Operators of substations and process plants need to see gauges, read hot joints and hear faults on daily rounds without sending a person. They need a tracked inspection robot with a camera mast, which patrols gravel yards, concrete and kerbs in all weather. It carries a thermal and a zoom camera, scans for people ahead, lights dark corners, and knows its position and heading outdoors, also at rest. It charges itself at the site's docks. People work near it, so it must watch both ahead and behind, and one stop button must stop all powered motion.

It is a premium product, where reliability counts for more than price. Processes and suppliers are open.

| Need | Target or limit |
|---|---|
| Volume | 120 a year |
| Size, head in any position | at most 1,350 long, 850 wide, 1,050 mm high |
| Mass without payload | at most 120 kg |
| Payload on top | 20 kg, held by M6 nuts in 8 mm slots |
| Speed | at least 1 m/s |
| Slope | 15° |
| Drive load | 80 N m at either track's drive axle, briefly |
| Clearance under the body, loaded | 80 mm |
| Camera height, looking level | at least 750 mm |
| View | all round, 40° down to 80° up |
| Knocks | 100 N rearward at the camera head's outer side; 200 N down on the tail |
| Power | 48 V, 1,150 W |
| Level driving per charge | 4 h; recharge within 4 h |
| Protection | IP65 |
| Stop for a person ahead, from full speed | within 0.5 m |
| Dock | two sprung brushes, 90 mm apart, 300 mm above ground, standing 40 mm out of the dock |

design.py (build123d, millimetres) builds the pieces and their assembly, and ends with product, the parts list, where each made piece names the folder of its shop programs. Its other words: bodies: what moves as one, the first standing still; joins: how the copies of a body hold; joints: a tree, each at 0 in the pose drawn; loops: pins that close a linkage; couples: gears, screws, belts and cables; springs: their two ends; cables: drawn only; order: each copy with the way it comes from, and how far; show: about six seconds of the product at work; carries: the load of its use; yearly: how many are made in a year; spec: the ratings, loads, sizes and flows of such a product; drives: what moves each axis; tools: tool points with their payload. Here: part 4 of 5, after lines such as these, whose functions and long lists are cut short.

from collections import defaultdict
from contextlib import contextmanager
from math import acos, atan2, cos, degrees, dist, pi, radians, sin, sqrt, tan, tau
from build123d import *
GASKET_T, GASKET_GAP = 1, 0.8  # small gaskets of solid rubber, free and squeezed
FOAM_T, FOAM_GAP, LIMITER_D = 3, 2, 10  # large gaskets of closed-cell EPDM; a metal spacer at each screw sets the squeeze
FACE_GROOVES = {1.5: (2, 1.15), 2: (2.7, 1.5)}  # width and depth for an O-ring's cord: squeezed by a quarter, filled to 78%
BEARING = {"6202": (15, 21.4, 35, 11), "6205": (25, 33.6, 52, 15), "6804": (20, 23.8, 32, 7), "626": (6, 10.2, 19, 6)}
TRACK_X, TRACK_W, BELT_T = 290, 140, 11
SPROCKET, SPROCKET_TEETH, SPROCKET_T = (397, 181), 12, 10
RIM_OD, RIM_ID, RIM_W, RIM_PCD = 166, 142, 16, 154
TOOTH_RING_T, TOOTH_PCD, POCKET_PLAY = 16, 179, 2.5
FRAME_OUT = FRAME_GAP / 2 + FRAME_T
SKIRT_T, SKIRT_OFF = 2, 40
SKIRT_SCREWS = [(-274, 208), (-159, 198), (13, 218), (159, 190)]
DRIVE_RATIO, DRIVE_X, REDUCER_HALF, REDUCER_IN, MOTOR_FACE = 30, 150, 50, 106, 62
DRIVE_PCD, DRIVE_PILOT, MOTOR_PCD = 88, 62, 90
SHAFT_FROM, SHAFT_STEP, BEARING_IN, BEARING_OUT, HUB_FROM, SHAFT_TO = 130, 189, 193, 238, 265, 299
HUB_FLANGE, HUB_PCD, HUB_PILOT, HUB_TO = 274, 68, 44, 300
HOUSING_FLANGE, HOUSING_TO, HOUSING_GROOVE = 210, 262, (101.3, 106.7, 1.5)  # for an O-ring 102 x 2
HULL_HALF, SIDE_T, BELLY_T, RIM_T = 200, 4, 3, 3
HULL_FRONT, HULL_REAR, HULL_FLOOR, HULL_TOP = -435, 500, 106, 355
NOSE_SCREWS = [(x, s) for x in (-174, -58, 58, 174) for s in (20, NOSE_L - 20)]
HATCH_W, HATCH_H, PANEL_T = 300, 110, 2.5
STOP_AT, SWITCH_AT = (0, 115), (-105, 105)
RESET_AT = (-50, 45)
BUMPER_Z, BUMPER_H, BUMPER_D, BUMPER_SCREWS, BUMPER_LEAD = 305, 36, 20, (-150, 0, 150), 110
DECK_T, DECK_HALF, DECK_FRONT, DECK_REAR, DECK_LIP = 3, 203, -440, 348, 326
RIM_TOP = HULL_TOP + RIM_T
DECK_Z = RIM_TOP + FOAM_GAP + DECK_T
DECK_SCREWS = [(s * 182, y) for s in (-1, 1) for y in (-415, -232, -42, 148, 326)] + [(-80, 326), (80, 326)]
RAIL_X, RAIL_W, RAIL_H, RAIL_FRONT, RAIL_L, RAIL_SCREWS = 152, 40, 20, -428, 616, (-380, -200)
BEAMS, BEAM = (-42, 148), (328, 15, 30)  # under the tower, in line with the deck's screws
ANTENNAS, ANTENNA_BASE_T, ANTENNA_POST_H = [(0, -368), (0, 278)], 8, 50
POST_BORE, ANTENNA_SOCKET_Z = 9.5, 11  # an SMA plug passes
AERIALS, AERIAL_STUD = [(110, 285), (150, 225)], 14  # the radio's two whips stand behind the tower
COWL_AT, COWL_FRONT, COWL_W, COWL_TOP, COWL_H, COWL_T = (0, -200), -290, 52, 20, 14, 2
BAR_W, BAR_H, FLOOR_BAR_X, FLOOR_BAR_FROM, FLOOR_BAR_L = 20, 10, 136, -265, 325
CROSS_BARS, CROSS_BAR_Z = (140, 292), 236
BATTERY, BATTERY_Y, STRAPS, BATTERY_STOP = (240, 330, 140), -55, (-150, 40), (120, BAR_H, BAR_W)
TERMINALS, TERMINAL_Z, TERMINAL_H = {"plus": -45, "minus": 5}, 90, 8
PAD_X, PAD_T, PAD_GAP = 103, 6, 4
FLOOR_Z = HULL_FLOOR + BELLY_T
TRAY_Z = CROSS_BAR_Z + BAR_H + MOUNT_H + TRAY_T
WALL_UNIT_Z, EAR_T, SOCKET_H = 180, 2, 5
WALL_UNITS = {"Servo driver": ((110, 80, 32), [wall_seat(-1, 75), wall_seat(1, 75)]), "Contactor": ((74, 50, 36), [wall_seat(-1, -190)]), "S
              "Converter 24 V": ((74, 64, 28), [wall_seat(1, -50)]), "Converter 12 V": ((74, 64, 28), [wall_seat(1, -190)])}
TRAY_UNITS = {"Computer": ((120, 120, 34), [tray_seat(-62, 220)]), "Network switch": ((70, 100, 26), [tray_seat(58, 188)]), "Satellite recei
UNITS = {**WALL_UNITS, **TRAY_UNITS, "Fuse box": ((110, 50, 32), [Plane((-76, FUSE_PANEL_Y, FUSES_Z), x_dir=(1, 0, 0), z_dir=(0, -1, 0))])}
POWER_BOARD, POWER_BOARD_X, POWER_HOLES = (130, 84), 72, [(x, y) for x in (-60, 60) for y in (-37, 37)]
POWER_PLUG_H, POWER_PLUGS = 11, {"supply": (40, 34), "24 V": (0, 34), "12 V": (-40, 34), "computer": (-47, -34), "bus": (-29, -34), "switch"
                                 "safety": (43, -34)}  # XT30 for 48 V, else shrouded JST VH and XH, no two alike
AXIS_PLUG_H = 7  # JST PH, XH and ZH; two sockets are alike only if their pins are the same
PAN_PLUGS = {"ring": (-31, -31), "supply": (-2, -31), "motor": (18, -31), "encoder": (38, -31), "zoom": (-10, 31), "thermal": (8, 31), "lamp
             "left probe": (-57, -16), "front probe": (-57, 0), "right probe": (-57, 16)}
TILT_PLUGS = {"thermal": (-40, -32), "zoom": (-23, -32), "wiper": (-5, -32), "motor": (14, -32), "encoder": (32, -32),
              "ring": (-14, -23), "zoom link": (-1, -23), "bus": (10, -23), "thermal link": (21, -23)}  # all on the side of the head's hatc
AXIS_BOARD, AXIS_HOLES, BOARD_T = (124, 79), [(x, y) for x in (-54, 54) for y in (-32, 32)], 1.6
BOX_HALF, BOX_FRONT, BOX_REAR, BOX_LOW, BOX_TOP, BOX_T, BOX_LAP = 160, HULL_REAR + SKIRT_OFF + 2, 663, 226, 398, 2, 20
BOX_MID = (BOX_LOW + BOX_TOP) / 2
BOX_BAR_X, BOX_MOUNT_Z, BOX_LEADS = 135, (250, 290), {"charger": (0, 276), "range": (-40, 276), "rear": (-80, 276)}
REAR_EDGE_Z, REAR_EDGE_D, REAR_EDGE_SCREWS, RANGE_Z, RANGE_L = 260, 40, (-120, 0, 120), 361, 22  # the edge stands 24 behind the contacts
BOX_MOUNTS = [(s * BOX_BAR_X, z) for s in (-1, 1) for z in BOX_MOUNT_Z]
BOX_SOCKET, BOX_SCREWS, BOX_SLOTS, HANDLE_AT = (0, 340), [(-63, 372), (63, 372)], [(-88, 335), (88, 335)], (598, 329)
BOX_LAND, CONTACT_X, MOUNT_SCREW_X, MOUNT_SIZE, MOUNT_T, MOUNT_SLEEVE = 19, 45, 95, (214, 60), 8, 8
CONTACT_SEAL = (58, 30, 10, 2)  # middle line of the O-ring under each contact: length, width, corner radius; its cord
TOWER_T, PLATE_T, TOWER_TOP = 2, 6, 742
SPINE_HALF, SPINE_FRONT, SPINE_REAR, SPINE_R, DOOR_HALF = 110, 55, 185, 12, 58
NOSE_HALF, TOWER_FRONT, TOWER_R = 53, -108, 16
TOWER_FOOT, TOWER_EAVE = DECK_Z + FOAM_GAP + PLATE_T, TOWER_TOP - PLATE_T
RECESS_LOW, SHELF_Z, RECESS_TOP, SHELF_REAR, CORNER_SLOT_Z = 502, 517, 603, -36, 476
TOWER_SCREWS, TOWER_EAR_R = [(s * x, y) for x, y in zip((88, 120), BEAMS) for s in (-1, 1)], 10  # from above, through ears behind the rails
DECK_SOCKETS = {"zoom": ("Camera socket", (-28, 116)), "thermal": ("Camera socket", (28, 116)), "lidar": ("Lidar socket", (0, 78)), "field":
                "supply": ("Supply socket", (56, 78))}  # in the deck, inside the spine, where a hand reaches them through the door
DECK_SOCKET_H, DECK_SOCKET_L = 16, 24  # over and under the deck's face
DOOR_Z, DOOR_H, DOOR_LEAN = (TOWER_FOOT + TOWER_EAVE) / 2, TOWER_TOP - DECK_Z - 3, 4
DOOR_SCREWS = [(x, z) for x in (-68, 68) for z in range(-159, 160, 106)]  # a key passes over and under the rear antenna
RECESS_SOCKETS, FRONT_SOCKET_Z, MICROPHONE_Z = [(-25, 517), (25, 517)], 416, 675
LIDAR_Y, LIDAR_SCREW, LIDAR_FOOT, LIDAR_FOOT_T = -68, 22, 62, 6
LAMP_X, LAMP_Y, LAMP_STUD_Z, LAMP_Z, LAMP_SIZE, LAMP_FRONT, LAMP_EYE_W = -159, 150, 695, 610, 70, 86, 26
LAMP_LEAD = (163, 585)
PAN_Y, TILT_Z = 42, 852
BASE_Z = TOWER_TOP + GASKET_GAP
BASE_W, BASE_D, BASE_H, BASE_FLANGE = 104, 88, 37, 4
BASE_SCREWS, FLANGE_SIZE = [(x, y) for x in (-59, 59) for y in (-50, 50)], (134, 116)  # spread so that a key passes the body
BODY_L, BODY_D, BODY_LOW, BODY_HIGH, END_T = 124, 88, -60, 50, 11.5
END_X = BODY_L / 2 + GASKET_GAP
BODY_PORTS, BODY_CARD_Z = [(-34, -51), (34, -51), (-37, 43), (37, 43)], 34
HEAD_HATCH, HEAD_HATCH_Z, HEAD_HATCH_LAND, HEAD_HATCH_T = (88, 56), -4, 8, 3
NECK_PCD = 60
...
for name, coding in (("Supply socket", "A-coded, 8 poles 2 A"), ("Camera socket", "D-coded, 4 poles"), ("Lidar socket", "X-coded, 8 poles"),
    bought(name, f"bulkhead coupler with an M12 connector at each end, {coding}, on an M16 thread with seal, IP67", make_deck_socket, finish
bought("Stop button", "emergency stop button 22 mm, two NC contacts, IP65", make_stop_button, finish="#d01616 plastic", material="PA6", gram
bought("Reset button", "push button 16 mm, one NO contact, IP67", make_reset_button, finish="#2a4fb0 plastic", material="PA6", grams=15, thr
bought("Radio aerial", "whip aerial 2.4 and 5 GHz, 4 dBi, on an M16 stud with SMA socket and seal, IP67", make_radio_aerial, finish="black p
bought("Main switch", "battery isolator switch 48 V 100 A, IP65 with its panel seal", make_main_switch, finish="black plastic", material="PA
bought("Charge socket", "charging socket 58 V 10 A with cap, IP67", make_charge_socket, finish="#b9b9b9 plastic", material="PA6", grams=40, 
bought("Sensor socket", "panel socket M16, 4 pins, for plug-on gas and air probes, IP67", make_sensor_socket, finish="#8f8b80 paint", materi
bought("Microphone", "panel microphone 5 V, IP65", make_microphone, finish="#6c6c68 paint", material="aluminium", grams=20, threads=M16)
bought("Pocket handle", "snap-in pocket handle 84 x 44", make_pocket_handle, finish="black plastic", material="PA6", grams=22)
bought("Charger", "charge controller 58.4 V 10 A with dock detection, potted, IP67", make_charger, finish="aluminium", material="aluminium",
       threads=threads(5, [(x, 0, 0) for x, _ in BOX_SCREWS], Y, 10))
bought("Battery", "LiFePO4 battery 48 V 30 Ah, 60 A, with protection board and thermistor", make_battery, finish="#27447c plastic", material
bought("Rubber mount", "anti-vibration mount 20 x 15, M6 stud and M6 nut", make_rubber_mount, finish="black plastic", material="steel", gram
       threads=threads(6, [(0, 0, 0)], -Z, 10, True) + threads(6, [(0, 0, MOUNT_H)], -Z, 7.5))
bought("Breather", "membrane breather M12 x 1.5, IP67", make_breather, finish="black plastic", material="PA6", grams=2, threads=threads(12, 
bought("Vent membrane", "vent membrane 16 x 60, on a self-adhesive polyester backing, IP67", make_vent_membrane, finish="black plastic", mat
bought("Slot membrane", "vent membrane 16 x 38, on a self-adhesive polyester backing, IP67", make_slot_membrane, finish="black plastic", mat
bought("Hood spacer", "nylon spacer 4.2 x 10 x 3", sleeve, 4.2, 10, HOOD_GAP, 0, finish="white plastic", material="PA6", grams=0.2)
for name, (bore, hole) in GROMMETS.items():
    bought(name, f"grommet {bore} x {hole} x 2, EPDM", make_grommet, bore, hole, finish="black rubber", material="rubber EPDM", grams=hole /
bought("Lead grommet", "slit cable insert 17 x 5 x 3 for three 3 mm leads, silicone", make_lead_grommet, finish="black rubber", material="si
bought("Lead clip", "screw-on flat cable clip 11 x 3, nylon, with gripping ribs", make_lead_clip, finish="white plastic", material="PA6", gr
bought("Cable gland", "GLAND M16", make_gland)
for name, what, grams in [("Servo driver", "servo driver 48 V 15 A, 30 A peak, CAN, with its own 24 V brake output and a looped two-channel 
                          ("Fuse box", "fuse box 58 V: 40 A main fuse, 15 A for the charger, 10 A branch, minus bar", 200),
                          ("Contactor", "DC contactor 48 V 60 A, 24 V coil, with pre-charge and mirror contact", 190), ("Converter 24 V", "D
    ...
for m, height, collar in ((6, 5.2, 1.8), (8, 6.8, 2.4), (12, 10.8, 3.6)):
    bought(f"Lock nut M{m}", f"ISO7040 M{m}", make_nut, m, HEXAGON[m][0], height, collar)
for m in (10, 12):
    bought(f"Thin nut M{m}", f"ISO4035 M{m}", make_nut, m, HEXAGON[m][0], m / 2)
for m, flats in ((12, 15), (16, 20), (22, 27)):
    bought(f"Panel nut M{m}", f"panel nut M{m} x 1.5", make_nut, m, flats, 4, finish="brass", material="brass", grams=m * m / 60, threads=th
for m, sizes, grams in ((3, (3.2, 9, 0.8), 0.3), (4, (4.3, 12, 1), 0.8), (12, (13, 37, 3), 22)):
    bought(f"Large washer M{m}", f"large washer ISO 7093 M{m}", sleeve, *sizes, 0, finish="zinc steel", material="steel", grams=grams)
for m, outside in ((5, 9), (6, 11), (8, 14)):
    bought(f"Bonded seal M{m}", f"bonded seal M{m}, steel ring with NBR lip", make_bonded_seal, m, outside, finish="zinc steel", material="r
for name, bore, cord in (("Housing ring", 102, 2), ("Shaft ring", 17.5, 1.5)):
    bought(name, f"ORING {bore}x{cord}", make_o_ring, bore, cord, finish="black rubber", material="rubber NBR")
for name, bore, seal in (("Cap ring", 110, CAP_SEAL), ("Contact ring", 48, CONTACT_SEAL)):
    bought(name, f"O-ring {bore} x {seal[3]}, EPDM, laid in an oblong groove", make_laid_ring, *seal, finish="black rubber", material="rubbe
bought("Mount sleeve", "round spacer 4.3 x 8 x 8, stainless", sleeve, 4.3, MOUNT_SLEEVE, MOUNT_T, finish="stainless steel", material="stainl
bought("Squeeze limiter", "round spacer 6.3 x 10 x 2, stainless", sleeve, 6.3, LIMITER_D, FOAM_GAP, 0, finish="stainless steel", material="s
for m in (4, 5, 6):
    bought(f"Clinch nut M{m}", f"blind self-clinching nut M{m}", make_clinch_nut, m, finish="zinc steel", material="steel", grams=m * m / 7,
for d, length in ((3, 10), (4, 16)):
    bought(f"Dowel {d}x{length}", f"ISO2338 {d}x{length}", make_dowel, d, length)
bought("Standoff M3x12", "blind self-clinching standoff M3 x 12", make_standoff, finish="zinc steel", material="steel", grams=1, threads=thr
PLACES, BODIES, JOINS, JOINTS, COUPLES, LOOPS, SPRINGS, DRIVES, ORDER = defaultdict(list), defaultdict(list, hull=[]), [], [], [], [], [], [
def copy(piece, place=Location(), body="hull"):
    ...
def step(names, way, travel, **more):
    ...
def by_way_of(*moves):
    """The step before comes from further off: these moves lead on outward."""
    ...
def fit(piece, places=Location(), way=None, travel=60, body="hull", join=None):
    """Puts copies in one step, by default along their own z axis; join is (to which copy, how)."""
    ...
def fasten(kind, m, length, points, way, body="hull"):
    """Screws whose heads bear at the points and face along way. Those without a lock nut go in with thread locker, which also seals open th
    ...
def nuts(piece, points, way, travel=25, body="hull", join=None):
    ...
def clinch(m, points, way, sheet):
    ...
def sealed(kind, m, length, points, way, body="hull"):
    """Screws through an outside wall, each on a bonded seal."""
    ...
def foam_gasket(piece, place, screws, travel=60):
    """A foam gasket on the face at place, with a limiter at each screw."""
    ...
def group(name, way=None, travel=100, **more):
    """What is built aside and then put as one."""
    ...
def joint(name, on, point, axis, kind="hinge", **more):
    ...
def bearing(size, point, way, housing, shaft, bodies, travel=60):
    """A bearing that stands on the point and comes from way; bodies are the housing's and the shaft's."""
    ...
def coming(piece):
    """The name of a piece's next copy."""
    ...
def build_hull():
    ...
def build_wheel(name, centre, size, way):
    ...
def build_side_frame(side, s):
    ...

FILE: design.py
def build_drive(side, s):
    out, shaft_body, rotor_body = X * s, f"{side} sprocket", f"{side} rotor"
    along = lambda x: Vector(s * x, *SPROCKET)
    fixed, keyed = Plane(along(0), x_dir=s * Z, z_dir=out), Plane(along(0), x_dir=(0, cos(SPROCKET_PHASE), sin(SPROCKET_PHASE)), z_dir=out)
    face = at(along(DRIVE_X) - Y * MOTOR_FACE, -Y, Z)
    with group(f"{side} geared motor", path=[[-s * DRIVE_X, 0, 0], [0, -320, 0], [0, 0, 300]]):
        output, sleeve_in = copy("Reducer output", keyed.location, shaft_body), copy("Reducer input", at(along(DRIVE_X), -Y, Z), rotor_body)
        step([copy("Reducer case", fixed.location), output, sleeve_in], None, 0)
        motor = [copy("Drive motor", face), copy("Drive rotor", face, rotor_body)]
        step(motor, -Y, 60)
        fasten("Screw", 6, 20, on_plane(Plane(face), ring_of(4, MOTOR_PCD, 45), 8), -Y)
    with group(f"{side} shaft unit", out, 240):
        housing, shaft = fit("Shaft housing", fixed.location), coming("Drive shaft")
        fit("Housing ring", at(along(HULL_HALF + HOUSING_GROOVE[2] / 2), -out))
        bearing("6205", along(BEARING_IN + BEARING["6205"][3]), -out, housing, shaft, ("hull", shaft_body))
        fit("Drive shaft", keyed.location, travel=180, body=shaft_body)
        fit("Circlip", keyed.location * Pos(0, 0, BEARING_IN - 1.2), -out, 80, shaft_body, (shaft, "snap"))
        bearing("6205", along(BEARING_OUT), out, housing, shaft, ("hull", shaft_body), 80)
        fit("Seal sleeve", at(along(BEARING_OUT + BEARING["6205"][3]), out), body=shaft_body, join=(shaft, "glue"))  # retaining compound keeps water from under it
        fit("Drive seal", at(along(HOUSING_TO - 8), out), join=(housing, "press"))
        for key in ("Inner key", "Outer key"):
            fit(key, keyed.location, keyed.x_dir, 20, shaft_body, (shaft, "press"))
    sealed("Screw", 8, 30, on_plane(fixed, ring_of(4, DRIVE_PCD, 45), HOUSING_FLANGE), out)
    with group(shaft_body, out, 120):
        fit("Sprocket hub", keyed.location, body=shaft_body)
        sprocket = fit("Sprocket", keyed.location * Pos(0, 0, TRACK_X), body=shaft_body)
        fasten("Screw", 8, 20, on_plane(keyed, ring_of(4, HUB_PCD, 45), TRACK_X + SPROCKET_T / 2), out, shaft_body)
        for u in (-1, 1):
            seat = Plane(along(TRACK_X + u * SPROCKET_T / 2), x_dir=keyed.x_dir, z_dir=out * u)
            for piece in ("Sprocket rim", "Tooth ring"):
                fit(piece, seat.location, body=shaft_body)
            fasten("Button screw", 5, 25, on_plane(seat, TOOTH_SCREWS[::2], TOOTH_RING_T), out * u, shaft_body)
        fasten("Button screw", 6, 50, on_plane(keyed, ring_of(4, RIM_PCD, 45), TRACK_X + SPROCKET_T / 2 + RIM_W), out, shaft_body)
        nuts("Lock nut M6", on_plane(keyed, ring_of(4, RIM_PCD, 45), TRACK_X - SPROCKET_T / 2 - RIM_W), -out, body=shaft_body)
    fit("End washer", at(along(HUB_TO), out), body=shaft_body)
    fasten("Screw", 10, 25, [along(HUB_TO + 5)], out, shaft_body)
    joint(shaft_body, "hull", along(TRACK_X), X)
    joint(rotor_body, "hull", along(DRIVE_X), Y)
    COUPLES.append({"follows": rotor_body, "drive": shaft_body, "ratio": s * DRIVE_RATIO, "between": [sleeve_in, output], "unit": True})
    DRIVES.append({"joint": shaft_body, "by": motor, "rated": 40, "peak": 80, "speed": 600, "brake": True})
    return sprocket


def build_track_unit(side, s, stations):
    sprocket = build_drive(side, s)
    track = fit("Track", Pos(s * TRACK_X, 0, 0), s * X, 200)
    for name, (centre, size) in stations.items():
        COUPLES.append({"follows": name, "drive": f"{side} sprocket", "between": [build_wheel(name, centre, size, s * X), sprocket], "belt": track})
    seat = TRACK_X + FRAME_OUT
    nuts("Skirt spacer", on_x(s * seat, SKIRT_SCREWS), s * X, 50)
    fit("Side plate", Pos(s * (seat + SKIRT_OFF + SKIRT_T / 2), 0, 0), s * X)
    fasten("Button screw", 5, 12, on_x(s * (seat + SKIRT_OFF + SKIRT_T), SKIRT_SCREWS), s * X)


BOX_BACK, COVER = (Plane((0, y, BOX_MID), x_dir=-X, z_dir=Y) for y in (BOX_END, BOX_REAR + BOX_T))


def build_charging_box():
    nuts("Bonded seal M5", on_y(HULL_REAR, BOX_MOUNTS), Y, 8)
    nuts("Skirt spacer", on_y(HULL_REAR + 1, BOX_MOUNTS), Y)
    nuts("Bonded seal M5", on_y(BOX_FRONT - 1, BOX_MOUNTS), Y, 8)
    with group("charging box", Y):
        shell = fit("Box shell")
        fit("Box bar", [Pos(s * BOX_BAR_X, BOX_FRONT + BOX_T + BOX_BAR_T / 2, BOX_MID) for s in (-1, 1)], Z, 190, join=(shell, "weld"))
        lids = [fit("Box lid", at((0, 0, z), way, X * way.Z), join=(shell, "weld")) for z, way in ((BOX_TOP, Z), (BOX_LOW, -Z))]
        with group("box frame", Y):
            frame = fit("Box frame", BOX_BACK.location)
            clinch(4, on_plane(BOX_BACK, COVER_SCREWS), -Y, frame)
        JOINS.extend([frame, sheet, "weld"] for sheet in (shell, *lids))
        for s in (-1, 1):
            fit("Pocket handle", at((s * BOX_HALF, *HANDLE_AT), s * X, Y), join=(shell, "snap"))  # bedded in sealant
        fit("Slot membrane", [at(p, Y, X) for p in on_y(BOX_FRONT + BOX_T, BOX_SLOTS)], Y, 150, join=(shell, "glue"))
        for name, place in BOX_LEADS.items():
            nuts(BOX_GROMMETS[name], on_y(BOX_FRONT, [place]), -Y, join=(shell, "snap"))
        fit("Charge socket", at(on_y(BOX_FRONT, [BOX_SOCKET])[0], -Y))
        nuts("Panel nut M22", on_y(BOX_FRONT + BOX_T, [BOX_SOCKET]), Y)
        step([copy("Charger", Pos(0, BOX_FRONT + BOX_T, BOX_SCREWS[0][1]))], None, 0, path=[[0, 23, 0], [0, 0, -50], [0, 130, 0]])
        sealed("Screw", 5, 10, on_y(BOX_FRONT, BOX_SCREWS), -Y)
    fasten("Screw", 5, 25, on_y(BOX_FRONT + BOX_T + BOX_BAR_T, BOX_MOUNTS), Y)
    foam_gasket("Box gasket", BOX_BACK.location * Pos(0, 0, BOX_T), COVER_SCREWS)
    with group("box cover", Y):
        cover, mount, edge = fit("Box cover", COVER.location), COVER.offset(FOAM_GAP), Plane(COVER.location * Pos(0, REAR_EDGE_Z - BOX_MID))
        clinch(4, on_plane(COVER, MOUNT_SCREWS, -BOX_T), -Y, cover)
        fit("Range sensor", COVER.location * Pos(0, RANGE_Z - BOX_MID))
        nuts("Panel nut M22", [(0, BOX_REAR, RANGE_Z)], -Y)
        foam_gasket("Rear bumper gasket", edge.location, [(x, 0) for x in REAR_EDGE_SCREWS])
        fit("Rear bumper", Pos(edge.origin + Y * FOAM_GAP) * Rot(0, 0, 180), Y)
        fasten("Screw", 5, 12, [(x, BOX_REAR, REAR_EDGE_Z) for x in REAR_EDGE_SCREWS], -Y)
        foam_gasket("Mount gasket", COVER.location, MOUNT_SCREWS)
        with group("dock contacts", Y):
            fit("Contact mount", mount.location)
            fit("Contact ring", [mount.location * Pos(*place, MOUNT_T - FACE_GROOVES[CONTACT_SEAL[3]][1] / 2) for place in CONTACTS], travel=10)
            fit("Dock contact", [mount.location * Pos(*place, MOUNT_T) for place in CONTACTS])
            fasten("Screw", 5, 14, on_plane(mount, [(middle + x, y) for middle, _ in CONTACTS for x, y in CONTACT_SCREWS]), -Y)
            fit("Ring lug", [at(p, -Y, X) for p in on_plane(mount, CONTACTS, MOUNT_T)], -Y, 20)
            fasten("Screw", 5, 8, on_plane(mount, CONTACTS, MOUNT_T - 0.8), -Y)
        nuts("Mount sleeve", on_plane(mount, MOUNT_SCREWS), Y)  # each screw bears through washer, sleeve and limiter on the cover, and ends in a blind nut
        nuts("Large washer M4", on_plane(mount, MOUNT_SCREWS, MOUNT_T), Y)
        fasten("Button screw", 4, 18, on_plane(mount, MOUNT_SCREWS, MOUNT_T + 1), Y)
    fasten("Button screw", 4, 10, on_plane(COVER, COVER_SCREWS), Y)


def build_unit(name, seat, *way_in):
    fit(name, seat.location)
    if way_in:
        by_way_of(*way_in)
    fasten("Screw", 4, 6, on_plane(seat, ears(name), EAR_T), seat.z_dir)
    if way_in:
        by_way_of(seat.z_dir * 60, *way_in)


def build_electrics():
    for name, (_, seats) in WALL_UNITS.items():  # on heat paste; the screws are set in thread sealant
        for seat in seats:
            build_unit(name, seat, -Y * max(0, seat.origin.Y - 40) + seat.z_dir, Z * 250)
    fit("Battery pad", [Pos(s * PAD_X, BATTERY_Y, FLOOR_Z + (PAD_GAP - PAD_T) / 2) for s in (-1, 1)], Z, 300, join=("Belly-1", "glue"))
    with group("fuse panel", Z, 300):
        panel = fit("Fuse panel")
        fit("Standoff M3x12", [POWER_PLANE.location * Pos(x, y, -12) for x, y in POWER_HOLES], Y, 20, join=(panel, "press"))
        fit("Power board", POWER_PLANE.location)
        fasten("Screw", 3, 6, on_plane(POWER_PLANE, POWER_HOLES, BOARD_T), -Y)
        build_unit("Fuse box", *UNITS["Fuse box"][1])
    fasten("Screw", 6, 12, on_z(FLOOR_Z + BAR_H + PANEL_T, FUSE_PANEL_SCREWS), Z)
    nuts("Rubber mount", on_z(CROSS_BAR_Z + BAR_H, TRAY_MOUNTS), Z, 150)
    with group("tray", path=[[0, 0, 10], [0, -30, 0], [0, 0, 150]]):
        fit("Tray", Pos(0, 0, TRAY_Z))
        for name, (_, seats) in TRAY_UNITS.items():
            build_unit(name, *seats)
    fasten("Screw", 6, 10, on_z(TRAY_Z, TRAY_MOUNTS), Z)
    fit("Battery", Pos(0, BATTERY_Y, BATTERY_Z), Z, 300)  # nothing lies over it
    fit("Battery strap", [Pos(0, y, 0) for y in STRAPS], Z, 300)
    fasten("Screw", 6, 10, [(s * FLOOR_BAR_X, y, FLOOR_Z + BAR_H + 2) for s in (-1, 1) for y in STRAPS], Z)
    foam_gasket("Nose gasket", NOSE.location, NOSE_SCREWS, 150)
    fit("Nose panel", NOSE.location * Pos(0, 0, FOAM_GAP), travel=150)
    fasten("Button screw", 4, 12, on_plane(NOSE, NOSE_SCREWS, FOAM_GAP + PANEL_T), NOSE.z_dir)


def build_encoder_head(unit, body):
    fit("Encoder head", unit.location, body=body)
    fasten("Screw", 3, 12, on_plane(unit, [READER_SCREW], READER_H), unit.z_dir, body)


def build_clip(unit, z, way, body, shaft):
    fit("Clutch clip", unit.location * Pos(0, 0, z), way, 70, body, (shaft, "snap"))


def build_worm_wheel(unit, way, body, shaft):
    """The wheel between the faces of its slip clutch, on the key."""
    fit("Wheel key", unit.location, unit.x_dir, 20, body, (shaft, "press"))
    with group(f"{body} clutch", way, 70):
        hub = fit("Clutch hub", unit.location, body=body)
        fit("Encoder ring", unit.location * Pos(0, 0, WHEEL_LOW - CLUTCH_FLANGE - 2), -unit.z_dir, 20, body, (hub, "glue"))
        nuts("Dowel 3x10", on_plane(unit, [CLUTCH_PIN], WHEEL_HIGH + CLUTCH_WASHER_T - 10.5), unit.z_dir, 15, body, (hub, "press"))
        wheel_name = fit("Worm wheel", unit.location, travel=20, body=body)
    fasten("Set screw", 4, 4, on_plane(unit, [(WHEEL_KEY_TOP + 4, 0)], SET_SCREW_Z), unit.x_dir, body)
    return wheel_name


def build_clutch_spring(unit, way, body):
    stack = [("Clutch washer", WHEEL_HIGH), ("Disc spring", WHEEL_HIGH + CLUTCH_WASHER_T)]
    for piece, z in stack if way.dot(unit.z_dir) > 0 else stack[::-1]:
        fit(piece, unit.location * Pos(0, 0, z), way, 70, body)


def build_worm_unit(axis, unit, body, seat, wheel_name, rated_speed):
    worm_body, motor_body, along = axis + " worm", axis + " motor", unit.x_dir
    worm_axis = Plane(unit.from_local_coords((0, WORM_Y, WORM_Z)), x_dir=unit.y_dir, z_dir=along)
    motor_axis = Plane(unit.from_local_coords((0, WORM_Y, STEPPER_Z)), x_dir=unit.y_dir, z_dir=along)
    half_tooth = motor_axis.location * Rot(0, 0, 180 / GEAR_TEETH)
    with group(worm_body, -unit.y_dir, 60):
        bracket, worm = fit("Worm bracket", unit.location, body=body), coming("Worm")
        bearing("626", worm_axis.origin - along * (LUG_OUT - 6), -along, bracket, worm, (body, worm_body), 20)
        fit("Worm", worm_axis.location, travel=70, body=worm_body)
        bearing("626", worm_axis.origin + along * (LUG_OUT - 6), along, bracket, worm, (body, worm_body), 30)
        fit("Bearing retainer", unit.location * Pos(-LUG_OUT, 0, 0), -along, 20, body)
        fasten("Screw", 3, 8, [unit.from_local_coords(p) for p in on_x(-LUG_OUT - RETAINER_T, RETAINER_SCREWS)], -along, body)
        nuts("Large washer M3", [worm_axis.origin - along * LUG_OUT], -along, body=worm_body)
        fasten("Screw", 3, 6, [worm_axis.origin - along * (LUG_OUT + 0.8)], -along, worm_body)
    nuts("Dowel 3x10", on_plane(unit, [BRACKET_PIN], WEB_T - 10), unit.z_dir, 30, body, (seat, "press"))
    fasten("Screw", 4, 10, on_plane(unit, BRACKET_SCREWS, WEB_T), unit.z_dir, body)
    motor = [copy("Stepper", motor_axis.location * Pos(0, 0, LUG_IN), body), copy("Stepper rotor", half_tooth * Pos(0, 0, LUG_IN), motor_body)]
    step(motor, -along, 70)
    fasten("Button screw", 3, 12, [unit.from_local_coords((LUG_OUT, y, z)) for y, z in STEPPER_SCREWS], along, body)
    gears = []
    for place, turns_with in ((worm_axis.location, worm_body), (half_tooth, motor_body)):
        gears.append(fit("Spur gear", place * Pos(0, 0, GEAR_X), travel=20, body=turns_with))
        fasten("Set screw", 3, 5, on_plane(Plane(place), [(-7, 0)], GEAR_X + GEAR_SET), -Plane(place).x_dir, turns_with)
    joint(worm_body, body, worm_axis.origin, along)
    joint(motor_body, body, motor_axis.origin, along)
    COUPLES.append({"follows": worm_body, "drive": axis, "ratio": WHEEL_TEETH * (1 if axis == "pan" else -1), "between": [worm, wheel_name]})
    COUPLES.append({"follows": motor_body, "drive": worm_body, "ratio": -1, "between": gears[::-1]})
    DRIVES.append({"joint": axis, "by": motor, "rated": 3, "peak": 4, "speed": rated_speed})


HEAD = Vector(0, PAN_Y, TILT_Z)
TILT_FACE, PLAIN_FACE = Plane(HEAD + X * END_X, x_dir=-Y, z_dir=-X), Plane(HEAD - X * END_X, x_dir=Y, z_dir=X)
PAN_FACE = Plane(Pos(0, PAN_Y, BASE_Z) * PAN_UNIT)
TILT_BOARD = Plane(HEAD + Z * (BODY_CARD_Z + BOARD_T), x_dir=X, z_dir=-Z)


def build_end_plate(piece, face):
    plate = fit(piece, face.location, body="pan")
    bearing("6804", face.from_local_coords((0, 0, -7)), face.z_dir, plate, None, ("pan", "tilt"))
    fit("Tilt seal", at(face.from_local_coords((0, 0, 4 - END_T)), -face.z_dir), body="pan", join=(plate, "press"))
    return plate


def build_pan_tilt():
    plate = build_end_plate("Drive end plate", TILT_FACE)
    build_encoder_head(TILT_FACE, "pan")
    with group("tilt shaft", -X):
        shaft = fit("Tilt shaft", at(HEAD, X, Y), body="tilt")
        build_clutch_spring(TILT_FACE, X, "tilt")
        wheel_name = build_worm_wheel(TILT_FACE, X, "tilt", shaft)
        build_clip(TILT_FACE, 0, X, "tilt", shaft)
        slot = at(HEAD + X * LOOP_X, X, Y)  # the three leads are drawn through shaft and saddle here, with their plugs on
        saddle = fit("Lead saddle", slot, -Y, 30, "tilt")
        fasten("Button screw", 3, 8, [HEAD + Vector(LOOP_X + x, -SADDLE_SEAT, 0) for x in SADDLE_SCREWS], -Y, "tilt")
        fit("Lead grommet", slot, -Y, 15, "tilt", (saddle, "press"))
    build_worm_unit("tilt", TILT_FACE, "pan", plate, wheel_name, 30)
    nuts("Dowel sleeve", on_plane(TILT_FACE, BODY_PORTS, GASKET_GAP / 2), -X, 10, "pan")
    fit("End gasket", TILT_FACE.location * Pos(0, 0, -0.1), travel=170, body="pan")
    fit("Centre frame", Pos(HEAD), -X, 170, "pan")
    fit("Tilt board", TILT_BOARD.location, -X, 170, "pan")
    nuts("Dowel sleeve", on_plane(PLAIN_FACE, BODY_PORTS, GASKET_GAP / 2), -X, 10, "pan")
    fit("End gasket", PLAIN_FACE.location * Pos(0, 0, -0.1), -X, body="pan")
    fit("Wave washer", PLAIN_FACE.location, -X, body="tilt")
    with group("plain end", -X):
        build_end_plate("Plain end plate", PLAIN_FACE)
        fit("Lead bracket", Pos(HEAD), X, body="pan")
        fasten("Screw", 3, 8, on_plane(PLAIN_FACE, LEAD_BRACKET_SCREWS, LEAD_BRACKET_T), X, "pan")
    for face in (TILT_FACE, PLAIN_FACE):
        fasten("Screw", 4, 20, on_plane(face, BODY_PORTS, 4.5 - END_T), -face.z_dir, "pan")
    with group("pan shaft", -Z, 60):
        shaft = fit("Pan shaft", at(PAN_FACE.origin, Z, Y), body="pan")
        fit("Shaft ring", Pos(PAN_FACE.origin + Z * NECK_RING), travel=10, body="pan")
    fasten("Button screw", 4, 10, on_plane(PAN_FACE, ring_of(4, NECK_PCD, 45), 4 - NECK_H), -Z, "pan")
    with group("head base", -Z):
        base = fit("Head base", Pos(PAN_FACE.origin))
        bearing("6804", PAN_FACE.origin + Z * (BASE_H - 14.5), Z, base, shaft, ("hull", "pan"))
        fit("Pan seal", Pos(PAN_FACE.origin + Z * (BASE_H - 7)), join=(base, "press"))
        bearing("6804", PAN_FACE.origin + Z * 7, -Z, base, shaft, ("hull", "pan"))
        build_encoder_head(PAN_FACE, "hull")
    build_clip(PAN_FACE, 0, -Z, "pan", shaft)
    wheel_name = build_worm_wheel(PAN_FACE, -Z, "pan", shaft)
    build_clutch_spring(PAN_FACE, -Z, "pan")
    build_clip(PAN_FACE, CLUTCH_TOP, -Z, "pan", shaft)
    build_worm_unit("pan", PAN_FACE, "hull", base, wheel_name, 60)
    coupling = fit("Ring sleeve", PAN_FACE.location * Pos(0, 0, STAY_H - 18), travel=20, body="pan", join=(shaft, "press"))
    fit("Ring stay", PAN_FACE.location)
    fasten("Screw", 4, 8, on_plane(PAN_FACE, STAY_SCREWS, 2), -Z)
    ring = PAN_FACE.location * Pos(0, 0, STAY_H)
    step([copy("Slip ring", ring), rotor := copy("Slip ring rotor", ring, "pan")], -Z, 50)
    JOINS.append([rotor, coupling, "press"])  # the soft sleeve turns the rotor without loading its bearing
    fasten("Screw", 2, 5, on_plane(PAN_FACE, RING_SCREWS, STAY_H + 2), -Z)
    joint("pan", "hull", PAN_FACE.origin, Z)
    joint("tilt", "pan", HEAD, -X, range=list(TILT_RANGE))


def camera_front(s):
    return Plane(HEAD + X * s * CAMERA_X - Y * CAP_Y, x_dir=X, z_dir=-Y)


def build_wiper(front, cap):
    seat = front.location * Pos(*WIPER_AT, CAP_T - 6)
    motor = [copy("Wiper motor", seat, "tilt"), copy("Wiper shaft", seat, "wiper")]
    step(motor, Y, 60)
    JOINS.append([motor[0], cap, "glue"])  # thread locker holds and seals the M8 nose
    with group("wiper", -Y, 20):
        fit("Wiper arm", seat * Pos(0, 0, WIPER_Z), body="wiper")
        leaf = fit("Wiper spring", seat * Pos(0, 0, WIPER_Z), Y, 20, "wiper")
        fasten("Screw", 2, 5, on_plane(Plane(seat), LEAF_SCREWS, WIPER_Z - LEAF_T), Y, "wiper")
        spine = fit("Blade spine", seat * Pos(0, BLADE_FROM, BLADE_Z), Y, 20, "wiper", (leaf, "weld"))  # two spots
        fit("Wiper blade", seat * Pos(0, BLADE_FROM, BLADE_Z), Y, 20, "wiper", (spine, "glue"))
    fasten("Set screw", 3, 5, on_plane(Plane(seat), [(0, -6)], WIPER_Z + 3), -Z, "wiper")
    joint("wiper", "tilt", seat.position, -Y, range=[0, 70])
    DRIVES.append({"joint": "wiper", "by": motor, "rated": 0.1, "peak": 0.2, "speed": 120})


def build_camera(kind, s):
    out, middle, front = X * s, HEAD + X * s * CAMERA_X, camera_front(s)
    tube, rear, wall = at(middle, Z, out), Plane(middle + Y * CAP_Y, x_dir=-X, z_dir=Y), Plane(HEAD + out * CAMERA_WALL_X, x_dir=Y * s, z_dir=out)
    in_groove = Pos(0, 0, FACE_GROOVES[CAP_SEAL[3]][1] / 2)
    fit("Shaft ring", wall.location * Pos(0, 0, HUB_RING), travel=20, body="tilt")
    with group(f"{kind} housing", out):
        shell = fit("Camera tube", tube, body="tilt")
        step([hub := copy("Camera hub", wall.location, "tilt")], None, 0, path=[list(out * 10), [0, -100, 0]])
        JOINS.append([hub, shell, "glue"])  # bedded in sealant
        fasten("Button screw", 4, 8, on_plane(wall, CAMERA_HUB_SCREWS, -CAMERA_WALL), -out, "tilt")
        nuts("Dowel 4x16", on_plane(wall, [(0, STOP_R)], 7), -out, body="tilt", join=(hub, "press"))
    fasten("Set screw", 5, 6, [HEAD + out * (CAMERA_WALL_X + HUB_SET) - Y * (FLAT + 6)], -Y, "tilt")
    with group(f"{kind} front", -Y, 130):
        cap = fit(f"{kind} cap", front.location, body="tilt")
        fit(f"{kind} window", front.location * Pos(0, 0, CAP_T - (3 if kind == "Zoom" else 6)), body="tilt", join=(cap, "glue"))  # silicone
        if kind == "Zoom":
            build_wiper(front, cap)
        with group(f"{kind} camera", Y):
            fit("Camera sled", front.location, body="tilt")
            fit(f"{kind} camera", front.location, Z, body="tilt")
            fasten("Screw", 3, 8, [front.from_local_coords((0, SLED_Z - SLED_T, -z)) for z in MODULE_SCREWS], -Z, "tilt")
        fasten("Screw", 3, 10, on_plane(front, SLED_SCREWS, -CAP_SPIGOT - SLED_T), Y, "tilt")
        fit("Cap ring", front.location * in_groove, Y, 130, "tilt")
    with group(f"{kind} rear", Y):  # it goes on once the camera is plugged in
        fit("Rear cap", rear.location, body="tilt")
        fit("Cap ring", rear.location * in_groove, -Y, 20, "tilt")
    sealed("Screw", 5, 120, on_plane(rear, TIE_SCREWS, CAP_T - 7), Y, "tilt")
    nuts("Hood spacer", on_plane(Plane(tube), HOOD_SCREWS, CAMERA_SIZE / 2), Z, body="tilt")
    fit("Hood", tube, body="tilt")
    fasten("Button screw", 4, 12, on_plane(Plane(tube), HOOD_SCREWS, CAMERA_SIZE / 2 + HOOD_GAP + HOOD_T), Z, "tilt")


DOOR = Plane((0, SPINE_REAR + FOAM_GAP, DOOR_Z), x_dir=-X, z_dir=Y)
PAN_BOARD = Plane(DOOR.from_local_coords((0, 0, TOWER_T - 12)), x_dir=Z, z_dir=-Y)

def build_tower():
    foot = fit("Tower foot", Pos(0, 0, TOWER_FOOT - PLATE_T))
    with group("spine", Z):
        spine = fit("Spine", join=(foot, "weld"))
        clinch(4, [(x, SPINE_REAR - TOWER_T, DOOR_Z + z) for x, z in DOOR_SCREWS], -Y, spine)
    lower = fit("Lower box", way=-Y, join=(foot, "weld"))
    notch = CHEEK.location * Pos(1 + NOTCH_PLATE[0] / 2, RECESS_LOW - TOWER_T - NOTCH_PLATE[1] / 2, -1.5 * TOWER_T)
    other_side = lambda place, z: Pos(0, 0, z) * Rot(0, 180, 0) * Pos(0, 0, -z) * place
    fit("Notch plate", [notch, other_side(notch, notch.position.Z)], Z, 60, join=(lower, "weld"))
    floor = fit("Recess floor", Pos(0, 0, RECESS_LOW), join=(lower, "weld"))
    with group("lidar shelf", Z):
        shelf = fit("Lidar shelf", Pos(0, 0, SHELF_Z), join=(lower, "weld"))
        clinch(4, [(x, LIDAR_Y + y, SHELF_Z - TOWER_T) for x, y in LIDAR_SCREWS], -Z, shelf)
    ceiling = fit("Recess ceiling", Pos(0, 0, RECESS_TOP), -Y, join=(spine, "weld"))
    upper = fit("Upper box", way=-Y, join=(ceiling, "weld"))
    with group("tower top", Z):
        top = fit("Tower top", Pos(0, 0, TOWER_EAVE), join=(spine, "weld"))
        clinch(6, [(x, PAN_Y + y, TOWER_EAVE) for x, y in BASE_SCREWS], -Z, top)
    JOINS.extend([*pair, "weld"] for pair in ((lower, spine), (upper, spine), (top, upper), (floor, spine), (shelf, floor)))  # all seams and corners are welded shut
    for s, place in ((1, Pos(0, 0, CORNER_SLOT_Z)), (-1, other_side(Pos(0, 0, CORNER_SLOT_Z), CORNER_SLOT_Z))):
        step([membrane := copy("Vent membrane", place)], None, 0, path=[[30 * s, 110, 0], [0, 0, -160]])
        JOINS.append([membrane, lower, "glue"])
    for piece, points in (("Sensor socket", on_y(SPINE_FRONT, RECESS_SOCKETS) + [(0, TOWER_FRONT, FRONT_SOCKET_Z)]), ("Microphone", [(0, TOWER_FRONT, MICROPHONE_Z)])):
        nuts(piece, points, -Y)
        nuts("Panel nut M16", [Vector(p) + Y * TOWER_T for p in points], Y)
    with group("lidar", -Y, 80):
        fit("Lidar", Pos(0, LIDAR_Y, SHELF_Z + GASKET_GAP))
        fit("Lidar gasket", Pos(0, LIDAR_Y, SHELF_Z - 0.1), -Z)
    fasten("Button screw", 4, 14, [(x, LIDAR_Y + y, SHELF_Z + GASKET_GAP + LIDAR_FOOT_T) for x, y in LIDAR_SCREWS], Z)
    by_way_of(Z * 35, -Y * 90)
    nuts("Small grommet", [(-SPINE_HALF, *LAMP_LEAD)], -X, join=(spine, "snap"))
    stud = Vector(-SPINE_HALF, LAMP_Y, LAMP_STUD_Z)
    fit("Lamp stud", at(stud, -X), join=(spine, "glue"))  # bedded in sealant
    for piece, depth in (("Large washer M12", TOWER_T), ("Thin nut M12", TOWER_T + 3)):
        nuts(piece, [stud + X * depth], X, 100)
        by_way_of(Y * 80)
    with group("lamp", -X):
        step(lamp := [copy(part, at((LAMP_X, LAMP_FRONT + 12, LAMP_Z), -Y, X)) for part in ("Lamp body", "Lamp bezel", "Lamp lens")], None, 0)
        JOINS.extend([part, lamp[0], "glue"] for part in lamp[1:])
        fit("Lamp arm", Pos(LAMP_X, LAMP_Y, LAMP_STUD_Z), join=(lamp[0], "glue"))  # thread locker on the M8 stud keeps the lamp aimed
    fit("Lamp washer", at(stud - X * (LAMP_SEAT + LAMP_EYE_W), -X))
    nuts("Lock nut M12", [stud - X * (LAMP_SEAT + LAMP_EYE_W + 6)], -X)
    fit("Base gasket", Pos(0, PAN_Y, TOWER_TOP - 0.1))
    with group("head", Z):
        build_pan_tilt()
    fasten("Screw", 6, 16, [(x, PAN_Y + y, BASE_Z + BASE_FLANGE) for x, y in BASE_SCREWS], Z)
    build_camera("Thermal", -1)
    build_camera("Zoom", 1)
    clip = Plane(HEAD + Vector(LOOP_X, LOOP_REAR - LEAD_D / 2, CLIP_Z), x_dir=X, z_dir=Y)
    fit("Lead clip", clip.location, body="pan")
    fasten("Button screw", 3, 4, on_plane(clip, [(CLIP_SCREW, 0)], CLIP_WALL), Y, "pan")
    hatch = Plane(HEAD + Vector(0, BODY_D / 2, HEAD_HATCH_Z), x_dir=-X, z_dir=Y)  # shut once all leads are plugged into the tilt board
    fit("Hatch gasket", hatch.location * Pos(0, 0, -0.1), body="pan")
    fit("Head hatch", hatch.location * Pos(0, 0, GASKET_GAP), body="pan")
    fasten("Button screw", 3, 8, on_plane(hatch, HEAD_HATCH_SCREWS, GASKET_GAP + HEAD_HATCH_T), Y, "pan")


def build_tower_door():
    """It is shut once the tower's five leads are plugged into the deck."""
    foam_gasket("Door gasket", DOOR.location * Pos(0, 0, -FOAM_GAP), DOOR_SCREWS)
    lean = radians(DOOR_LEAN)  # it comes down aslant between tower and rear antenna, and swings shut about its foot
    with group("tower door", Vector(0, sin(lean), cos(lean)), 400, turn={"at": [0, DOOR.origin.Y, DOOR_Z - DOOR_H / 2], "axis": list(X), "angle": -DOOR_LEAN}):
        door = fit("Tower door", DOOR.location)
        fit("Standoff M3x12", [PAN_BOARD.location * Pos(x, y, -12) for x, y in AXIS_HOLES], Y, 20, join=(door, "press"))
        fit("Pan board", PAN_BOARD.location)
        fasten("Screw", 3, 6, on_plane(PAN_BOARD, AXIS_HOLES, BOARD_T), -Y)
    fasten("Button screw", 4, 10, on_plane(DOOR, DOOR_SCREWS, TOWER_T), Y)


def build_deck():
    under = DECK_Z - DECK_T
    foam_gasket("Deck gasket", Pos(0, 0, RIM_TOP), DECK_SCREWS)
    with group("deck", Z):
        deck = fit("Deck")
        fit("Name strip", at((0, DECK_FRONT, DECK_LIP), -Y, X), join=(deck, "glue"))  # acrylic foam tape
        fit("Breather", Pos(*COWL_AT, DECK_Z))
        nuts("Panel nut M12", on_z(under, [COWL_AT]), -Z)
        fit("Vent cowl", Pos(0, COWL_FRONT, DECK_Z), join=(deck, "glue"))
        for piece, place in DECK_SOCKETS.values():
            nuts(piece, on_z(DECK_Z, [place]), Z, 40)
            nuts("Panel nut M16", on_z(under, [place]), -Z)
        for s in (-1, 1):  # rails and beams are bedded in sealant
            rail = fit("Rail", Pos(s * RAIL_X, RAIL_FRONT, DECK_Z), join=(deck, "glue"))
            for y, way in ((RAIL_FRONT, -Y), (RAIL_FRONT + RAIL_L, Y)):
                fit("Rail cap", at((s * RAIL_X, y, DECK_Z + RAIL_H / 2), way, X), travel=20, join=(rail, "press"))
            sealed("Screw", 6, 12, [(s * RAIL_X, y, under) for y in RAIL_SCREWS], -Z)
        for piece, y in zip(("Front beam", "Rear beam"), BEAMS):
            fit(piece, Pos(0, y, under - BEAM[2]), -Z, join=(deck, "glue"))
            fasten("Screw", 6, 40, [(s * RAIL_X, y, under - BEAM[2]) for s in (-1, 1)], -Z)
        for place in ANTENNAS:  # base and post are bedded in sealant; the lead is pulled up the post and plugged in before the antenna is screwed on
            base = fit("Antenna base", Pos(*place, DECK_Z), join=(deck, "glue"))
            fit("Antenna post", Pos(*place, DECK_Z + ANTENNA_BASE_T), join=(base, "glue"))
        nuts("Radio aerial", on_z(DECK_Z, AERIALS), Z)
        nuts("Panel nut M16", on_z(under, ANTENNAS + AERIALS), -Z)
        nuts("Antenna", on_z(DECK_Z + ANTENNA_BASE_T + ANTENNA_POST_H, ANTENNAS), Z)
    for row in (DECK_SCREWS[:-2], DECK_SCREWS[-2:]):
        fasten("Button screw", 5, 12, on_z(DECK_Z, row), Z)
    foam_gasket("Foot gasket", Pos(0, 0, DECK_Z), TOWER_SCREWS)
    with group("tower", Z, 200):
        build_tower()
    fasten("Button screw", 6, 25, on_z(TOWER_FOOT, TOWER_SCREWS), Z)
    build_tower_door()


def build_robot():
    build_hull()
    frames = [(side, s, build_side_frame(side, s)) for side, s in (("left", 1), ("right", -1))]  # both before the motors, which hide their screws
    for frame in frames:
        build_track_unit(*frame)
    build_charging_box()
    build_electrics()
    build_deck()


def copies(piece):
    part = BUILD[piece]()
    return [place * part for place in PLACES[piece]]


build_robot()


# ---------------------------------------------------------------- cables
# The leads' plugs and their service loops are left out: 600 mm under the deck, so that it can stand beside the hull, 200 behind door and box cover
def cable(d, *corners, finish="black rubber", bodies=("hull",), change=0, bend=4, radii=None):
    """Straights and bends of so many diameters through the corners, or of the radii given by number; from the corner numbered change it lies on the second body."""
    points = [Vector(c) for c in corners]
    ways = [(b - a).normalized() for a, b in zip(points, points[1:])]
    through = [(0, points[0], ways[0])]
    for k, (u, v) in enumerate(zip(ways, ways[1:]), 1):
        run = (radii or {}).get(k, bend * d) * tan(radians(u.get_angle(v)) / 2)
        through += [(k - 0.5, points[k] - u * run, u), (k, points[k] + v * run, v)]
    through.append((len(ways), points[-1], ways[-1]))
    apart = [b for a, b in zip([None] + through, through) if not a or (b[1] - a[1]).length > 0.5]
    return {"d": d, "finish": finish, "through": [[bodies[-(k >= change)], list(point), list(way)] for k, point, way in apart]}


def socket(unit, name, k=0):
    return (UNITS[unit][1][k].location * socket_seat(unit, name) * Pos(0, 0, SOCKET_H)).position


def power_plug(name):
    return POWER_PLANE.from_local_coords((*POWER_PLUGS[name], BOARD_T + POWER_PLUG_H))


def pan_plug(name):
    return PAN_BOARD.from_local_coords((*PAN_PLUGS[name], BOARD_T + AXIS_PLUG_H))


def tilt_plug(name):
    return TILT_BOARD.from_local_coords((*TILT_PLUGS[name], BOARD_T + AXIS_PLUG_H))


def level(point, z):
    return Vector(point.X, point.Y, z)


def arch(d, a, b, z, *by, finish="black rubber"):
    """Up from one socket, along at the height z by the places given, and down to the other; a or b may be a list of corners that leads to its socket."""
    a, b = (a if isinstance(a, list) else [a]), (b if isinstance(b, list) else down_to(b, z))
    return cable(d, *a, level(a[-1], z), *on_z(z, by), *b, finish=finish)


def down_to(point, z):
    return level(point, z), point


def to_pan_board(name, y):
    plug = pan_plug(name)
    return (plug.X, y, plug.Z), plug


RED, YELLOW, BLUE = "red rubber", "yellow rubber", "blue rubber"


def hull_cables():
    """They run along both sides, so that the battery lifts straight out."""
    fuse, relay, contactor, computer, network, receiver = (lambda name, unit=unit: socket(unit, name) for unit in
                                                           ("Fuse box", "Safety relay", "Contactor", "Computer", "Network switch", "Satellite receiver"))
    to_tail = lambda place, depth, lead, aside=0: [TAIL.from_local_coords((aside - place[0], place[1], -run)) for run in (depth + lead, depth)]
    plug = lambda name, out=22: [power_plug(name), power_plug(name) - Y * out]
    plug_aside = lambda name, out, x: [*plug(name, out), Vector(x, power_plug(name).Y - out, power_plug(name).Z)]
    terminal = lambda pole: [Vector(TERMINALS[pole], BATTERY_Y - BATTERY[1] / 2 - TERMINAL_H - out, BATTERY_Z + TERMINAL_Z) for out in (0, 26)]
    charger_z, antenna_z = BOX_SCREWS[0][1] - 12, DECK_Z + ANTENNA_BASE_T + ANTENNA_POST_H + ANTENNA_SOCKET_Z
    into_box = lambda name, *ys: [(BOX_LEADS[name][0], y, BOX_LEADS[name][1]) for y in ys]
    right, left = (lambda name, k=k: socket("Servo driver", name, k) for k in range(2))
    runs = [arch(6, terminal("plus"), fuse("plus"), 251, finish=RED), arch(6, terminal("minus"), fuse("minus"), 251),
            arch(6, fuse("switch"), to_tail(SWITCH_AT, 40, 28, -5), 281, (-162, 139), finish=RED), arch(6, fuse("switched"), to_tail(SWITCH_AT, 40, 28, 5), 288, (-152, 180), finish=RED),
            arch(6, fuse("contactor"), contactor("in"), 249, finish=RED), arch(6, contactor("right"), right("power"), 249, (-172, -120), (-160, -90), (-160, 20), finish=RED),
            arch(6, contactor("left"), left("power"), 249, (-121, -229), (83, -251), (130, -221), finish=RED),
            arch(6, fuse("right minus"), right("minus"), 256, (-124, -228)), arch(6, fuse("left minus"), left("minus"), 259, (127, -227)),
            arch(6, fuse("charger"), [*into_box("charger", 440, 612), (0, 612, charger_z)], 295, (-127, -223), (-127, 279)),
            arch(4, relay("rear"), [*into_box("rear", 430, 580), *[(-REAR_EDGE_LEAD, y, REAR_EDGE_Z) for y in (630, BOX_REAR + BOX_T + FOAM_GAP)]], 276, (-188, 310), finish=YELLOW),
            arch(4, relay("range"), [*into_box("range", 440, 626), (0, 626, RANGE_Z), (0, BOX_REAR + BOX_T - RANGE_L, RANGE_Z)], 274, (-174, 325), (-128, 325), (-40, 400), finish=YELLOW),
            *[cable(4, (x, BOX_FRONT + 22, BOX_SOCKET[1]), (x, 590, BOX_SOCKET[1]), (x, 590, charger_z)) for x in (-4, 4)],
            arch(6, plug("supply", 40), fuse("board"), 249), arch(5, plug_aside("24 V", 32, 150), socket("Converter 24 V", "board"), 237),
            arch(5, plug_aside("12 V", 22, 175), socket("Converter 12 V", "board"), 237),
            arch(4, plug("safety"), relay("power"), 272, (-125, -223)), arch(3, relay("coil"), contactor("coil"), 227),
            arch(4, relay("stop"), to_tail(STOP_AT, 40, 20), 268, (-128, 305), finish=YELLOW), arch(3, relay("reset"), to_tail(RESET_AT, 24, 16), 250, (-183, -25), (-183, 277), finish=YELLOW),
            arch(4, relay("bumper"), [(BUMPER_LEAD, y, BUMPER_Z) for y in (-390, HULL_FRONT - FOAM_GAP)], 237, (-137, -214), finish=YELLOW),
            arch(3, relay("computer"), computer("safety"), 315, (-126, 107), finish=YELLOW),
            arch(4, relay("enable"), right("enable"), 241, (-181, -31), finish=YELLOW), arch(4, right("enable out"), left("enable"), 241, (-140, 121), finish=YELLOW),
            arch(4, plug("computer"), computer("power"), 321, (125, -205), (132, 107)), arch(3, plug("bus"), computer("board"), 325, (142, -149), (122, 143)),
            arch(4, plug("switch"), network("power"), 311, (125, -221), (125, 108)),
            arch(4, computer("net"), network("computer"), 319, finish=BLUE), arch(3, computer("receiver"), receiver("computer"), 315),
            arch(3, Vector(*ANTENNAS[0], antenna_z), receiver("front"), 307, (124, -223), (124, 117)), arch(3, Vector(*ANTENNAS[1], antenna_z), receiver("rear"), 303),
            *[arch(3, Vector(*place, DECK_Z - AERIAL_STUD), network(f"aerial {k}"), z) for k, place, z in zip((1, 2), AERIALS, (311, 308))]]
    for driver, side, s in ((right, "right", -1), (left, "left", 1)):
        power, encoder = (Vector(s * DRIVE_X, SPROCKET[0] - MOTOR_FACE - run, SPROCKET[1] + 48) for run in MOTOR_SOCKETS)
        lug = Vector(s * CONTACT_X, BOX_REAR + BOX_T + FOAM_GAP - 2, BOX_MID - 7.5)
        runs += [arch(7, driver("motor"), power, 257, finish="orange rubber"), arch(5, driver("encoder"), encoder, 250, finish="green rubber"), arch(4, driver("bus"), computer(side), 319),
                 cable(4, (lug.X, 600, charger_z), (lug.X, 600, lug.Z), lug)]
    return runs


def tower_cables():
    """Five leads of the hull end under the deck's sockets, and five of the tower on top of them."""
    below, above = (lambda name, z=z: Vector(*DECK_SOCKETS[name][1], z) for z in (DECK_Z - DECK_SOCKET_L, DECK_Z + DECK_SOCKET_H))
    up_to = lambda name, y: (above(name), level(above(name), 450), (pan_plug(name).X, y, 500), *to_pan_board(name, y))
    stepper, sensor, ring = (PAN_FACE.from_local_coords(p) for p in ((LUG_IN - STEPPER_L, WORM_Y, STEPPER_Z), (READER_SCREW[0] - 2, 5, READER_H), (0, 0, STAY_H + 22)))
    feed = power_plug("tower")
    runs = [arch(6, [feed, feed - Y * 26], below("supply"), 287, (127, -222), (134, 92)), cable(6, *up_to("supply", 120)),
            *[arch(5, socket("Network switch", name), below(name), 315, *by, finish=BLUE) for name, by in (("zoom", []), ("thermal", []), ("lidar", [(50, 104)]))],
            arch(4, socket("Safety relay", "lidar"), below("field"), 305, finish=YELLOW),
            *[cable(5, *up_to(name, y), finish=BLUE) for name, y in (("zoom", 124), ("thermal", 108))],
            *[cable(d, above(name), level(above(name), 450), (x, 30, 450), (x, LIDAR_Y, 450), (x, LIDAR_Y, SHELF_Z + GASKET_GAP), finish=colour)
              for name, d, x, colour in (("lidar", 5, 3, BLUE), ("field", 4, -4, YELLOW))],
            cable(3, stepper, (stepper.X, 120, stepper.Z), *to_pan_board("motor", 120)),
            cable(2, sensor, level(sensor, 720), (20, 140, 720), *to_pan_board("encoder", 140)),
            cable(5, ring, level(ring, 655), (0, 110, 655), (10, 120, 560), *to_pan_board("ring", 140)),
            cable(3, (0, TOWER_FRONT + 16, MICROPHONE_Z), (0, -40, MICROPHONE_Z), (-25, 20, 645), (-31, 130, 645), *to_pan_board("microphone", 130)),
            cable(3, (LAMP_X, LAMP_Y, LAMP_LEAD[1]), (LAMP_X, *LAMP_LEAD), (-80, *LAMP_LEAD), (-62, 140, LAMP_LEAD[1]), *to_pan_board("lamp", 140)),
            cable(3, (0, TOWER_FRONT + 12, FRONT_SOCKET_Z), (0, 0, FRONT_SOCKET_Z), (13, 70, FRONT_SOCKET_Z), (0, 140, FRONT_SOCKET_Z), *to_pan_board("front probe", 140))]
    return runs + [cable(3, (x, SPINE_FRONT + 12, z), (x, 90, z), *to_pan_board(name, 145)) for (x, z), name in zip(RECESS_SOCKETS, ("right probe", "left probe"))]

def head_cables():
    near = lambda *points: [HEAD + Vector(p) for p in points]
    from_board = lambda name, z: down_to(tilt_plug(name), TILT_Z + z)[::-1]
    stepper = TILT_FACE.from_local_coords((LUG_IN + 6 - STEPPER_L, WORM_Y + STEPPER_SIZE / 2, STEPPER_Z))
    sensor = TILT_FACE.from_local_coords((READER_SCREW[0], 7, READER_H / 2))
    wiper, rotor = camera_front(1).from_local_coords((*WIPER_AT, CAP_T - 42)) - HEAD, PAN_FACE.from_local_coords((0, 0, STAY_H - 16))
    gap = (CAMERA_WALL_X + CAMERA_HUB_L + CAMERA_X - CAMERA_HALF) / 2  # between hub and camera
    behind = {kind: CAMERA_FRONT + length + 8 - CAP_Y for kind, length in CAMERA_L.items()}
    to_camera = lambda kind, s, y, z: [(s * gap, y, z), (s * gap, behind[kind], z), (s * (CAMERA_X - CAMERA_SOCKET / 2), behind[kind], z)]

    def looped(name, k, y, *onward):
        """From the board's plug through the clip, round the free loop into the saddle, and on along the shaft's bore at y."""
        x, r, plug = LOOP_X + k * LEAD_PITCH, (LOOP_REAR - LOOP_FRONT) / 2, tilt_plug(name) - HEAD
        low = CLIP_Z - CLIP_W / 2 - r
        corners = [plug, plug - Z * 9, (x, LOOP_REAR, CLIP_Z + CLIP_W / 2 + 9), (x, LOOP_REAR, low), (x, LOOP_FRONT, low), (x, LOOP_FRONT, 0), (x, y, 0), *onward]
        return cable(LEAD_D, *near(*corners), bodies=("pan", "tilt"), change=4, bend=3, radii={3: r, 4: r})

    down_the_neck = {"ring": (-3.8, -1.2, 16, -1, -1), "zoom link": (-3.8, 1.2, 16, -1, 1), "bus": (-1.4, -1.2, 16, 1, -1), "thermal link": (-1.4, 1.2, 10, 1, 1)}
    return [*[cable(2, *from_board(name, z), *near((x, 23 + y, z - 14), (x, 23 + y, -30), (x, y, -44), (x, y, -75), (u, v, -95)), rotor + Vector(u, v), bodies=("pan",))
              for name, (x, y, z, u, v) in down_the_neck.items()],
            cable(3, *from_board("motor", 14), level(stepper, TILT_Z - 4), stepper, bodies=("pan",)),
            cable(2, *from_board("encoder", 18), level(sensor, TILT_Z + 16), sensor, bodies=("pan",)),
            looped("thermal", -1, 0, *to_camera("Thermal", -1, 0, 0)), looped("zoom", 0, 1.2, *to_camera("Zoom", 1, 1.2, 0)),
            looped("wiper", 1, -2, (gap, -2, 0), (gap, -2, -38), (wiper.X, -2, -38), wiper + Y * 9, wiper)]  # motor pair and angle sensor


# 48 V: battery, 60 A, to the 40 A fuse, out to the main switch and back, then through the contactor to both servo drivers (15 A each, 30 A peak), and back to the minus bar:
# single cores of 10 mm2, red and black. Socket and dock contacts feed the charger over single cores of 2.5 mm2. All other cables hold both poles.
# The 10 A branch to the power board and the charger's lead, 10 A on a 15 A fuse, are 2 x 1.5 mm2.
# 24 V: converter, 6 A; fused on the power board for the safety relay (2 A), the lidar through the switch's PoE input and its network cable (1 A), TOWER (2 A, 1.1 A drawn) and DRIVES (2 A, 1.6 A drawn).
# DRIVES feeds the pan and tilt steppers and the wiper, through the safety relay's second contact; TOWER feeds controllers, cameras, lamp and probes, and stays on.
# 12 V: converter, 8 A; fused for the computer (5 A) and the network switch (2 A). The computer gives the receiver 5 V, 0.6 A, and the receiver feeds both antennas over their coax.
# Track motors and 24 V brakes: their servo driver, orange cable; encoders: the same driver, green cable; the drivers hang on the computer's CAN bus.
# Stop button, both bumpers, the lidar's protective field and the rear range sensor: two channels each to the safety relay (yellow), which drops the contactor and DRIVES,
# so all five drives stop. The relay watches the contactor's mirror contact and reports to the computer. The reset button clears a stop.
# Enable, 4 x 0.25 mm2 (yellow): the relay's safety output loops through both drivers' STO inputs, so the brakes fall at once, even while the coasting motors feed the drivers.
# The field reaches 500 ahead of the cleats and spans both tracks; at 1.2 m/s the robot stands within 240. It reverses at 0.2 m/s at most, and stands within 15, inside the rear edge's overtravel.
# The range sensor stops it 300 short of what is behind. For the last 300 into the dock the computer mutes that sensor and creeps at 0.05 m/s, while the rear edge stays live;
# the dock's brushes reach over the edge. The computer can also override the front bumper and the field for 3 s, at creep speed backward, to drive off an obstacle.
# It turns the robot at 20 degrees a second at most, so that the tail sweeps round at no more than 0.25 m/s.
# Radio: two coax leads from the network switch to the whips on the deck. Its four ports (blue): computer, lidar, zoom camera, thermal camera.
# Tower lead, 6 x 0.35 mm2: TOWER, DRIVES, two grounds, RS-485 from the computer. It parts at the deck on M12 plugs, as do the three links and the field lead; each kind has its own coding.
# Pan stepper (1.2 A a phase, 0.6 A from DRIVES), its encoder, lamp (24 V, 0.4 A), microphone and three probes: the pan board on the tower's door.
# Slip ring, 2 A a way: TOWER, DRIVES, two grounds, RS-485 and two 100 Mbit links; its rotor's leads end in four small plugs, which pass the pan shaft's bore.
# Tilt stepper (as pan), its encoder, both cameras and the wiper with its angle sensor: the tilt board in the head. Each of the two boards makes 12 V, 1 A and 5 V, 1 A.
CABLES = hull_cables() + tower_cables() + head_cables()


if __name__ == "__main__":
    assembly = Compound(children=[
        *copies("Belly"),  # Belly
        *copies("Clinch nut M4"),  # Clinch nut M4
        *copies("Clinch nut M5"),  # Clinch nut M5
        *copies("Hull side"),  # Hull side
        *copies("Floor bar"),  # Floor bar
        *copies("Battery stop"),  # Battery stop
        *copies("Cross bar"),  # Cross bar
        *copies("Hull rim"),  # Hull rim
        *copies("Bumper gasket"),  # Bumper gasket
        *copies("Squeeze limiter"),  # Squeeze limiter
        *copies("Bumper"),  # Bumper
        *copies("Screw M5x12"),  # Screw M5x12
        *copies("Stop button"),  # Stop button
        *copies("Panel nut M22"),  # Panel nut M22
        *copies("Main switch"),  # Main switch
        *copies("Reset button"),  # Reset button
        *copies("Panel nut M16"),  # Panel nut M16
        *copies("Cable gland"),  # Cable gland
        *copies("Frame plate"),  # Frame plate
        *copies("Screw M8x75"),  # Screw M8x75
        *copies("Screw M8x80"),  # Screw M8x80
        *copies("Damper spacer"),  # Damper spacer
        *copies("Frame spacer"),  # Frame spacer
        *copies("Bogie arm"),  # Bogie arm
        *copies("Pivot bush"),  # Pivot bush
        *copies("Pivot sleeve"),  # Pivot sleeve
        *copies("Axle"),  # Axle
        *copies("Bearing 6202 outer"),  # Bearing 6202 outer
        *copies("Bearing 6202 inner"),  # Bearing 6202 inner
        *copies("Damper body"),  # Damper body
        *copies("Damper rod"),  # Damper rod
        *copies("Front spring"),  # Front spring
        *copies("Preload ring"),  # Preload ring
        *copies("Shoulder screw"),  # Shoulder screw
        *copies("Lock nut M6"),  # Lock nut M6
        *copies("Swing arm"),  # Swing arm
        *copies("Spring"),  # Spring
        *copies("Carrier block"),  # Carrier block
        *copies("Screw M6x16"),  # Screw M6x16
        *copies("Idler slide"),  # Idler slide
        *copies("Tension block"),  # Tension block
        *copies("Bolt M10x90"),  # Bolt M10x90
        *copies("Thin nut M10"),  # Thin nut M10
        *copies("Guide bush"),  # Guide bush
        *copies("Screw M6x18"),  # Screw M6x18
        *copies("Lock nut M8"),  # Lock nut M8
        *copies("Screw M6x10"),  # Screw M6x10
        *copies("Belt skid"),  # Belt skid
        *copies("Button screw M5x12"),  # Button screw M5x12
        *copies("Frame post"),  # Frame post
        *copies("Large wheel"),  # Large wheel
        *copies("Large tyre"),  # Large tyre
        *copies("Bolt M8x25"),  # Bolt M8x25
        *copies("Small wheel"),  # Small wheel
        *copies("Small tyre"),  # Small tyre
        *copies("Flange screw M8x20"),  # Flange screw M8x20
        *copies("Reducer output"),  # Reducer output
        *copies("Reducer input"),  # Reducer input
        *copies("Reducer case"),  # Reducer case
        *copies("Drive motor"),  # Drive motor
        *copies("Drive rotor"),  # Drive rotor
        *copies("Screw M6x20"),  # Screw M6x20
        *copies("Shaft housing"),  # Shaft housing
        *copies("Drive shaft"),  # Drive shaft
        *copies("Housing ring"),  # Housing ring
        *copies("Bearing 6205 outer"),  # Bearing 6205 outer
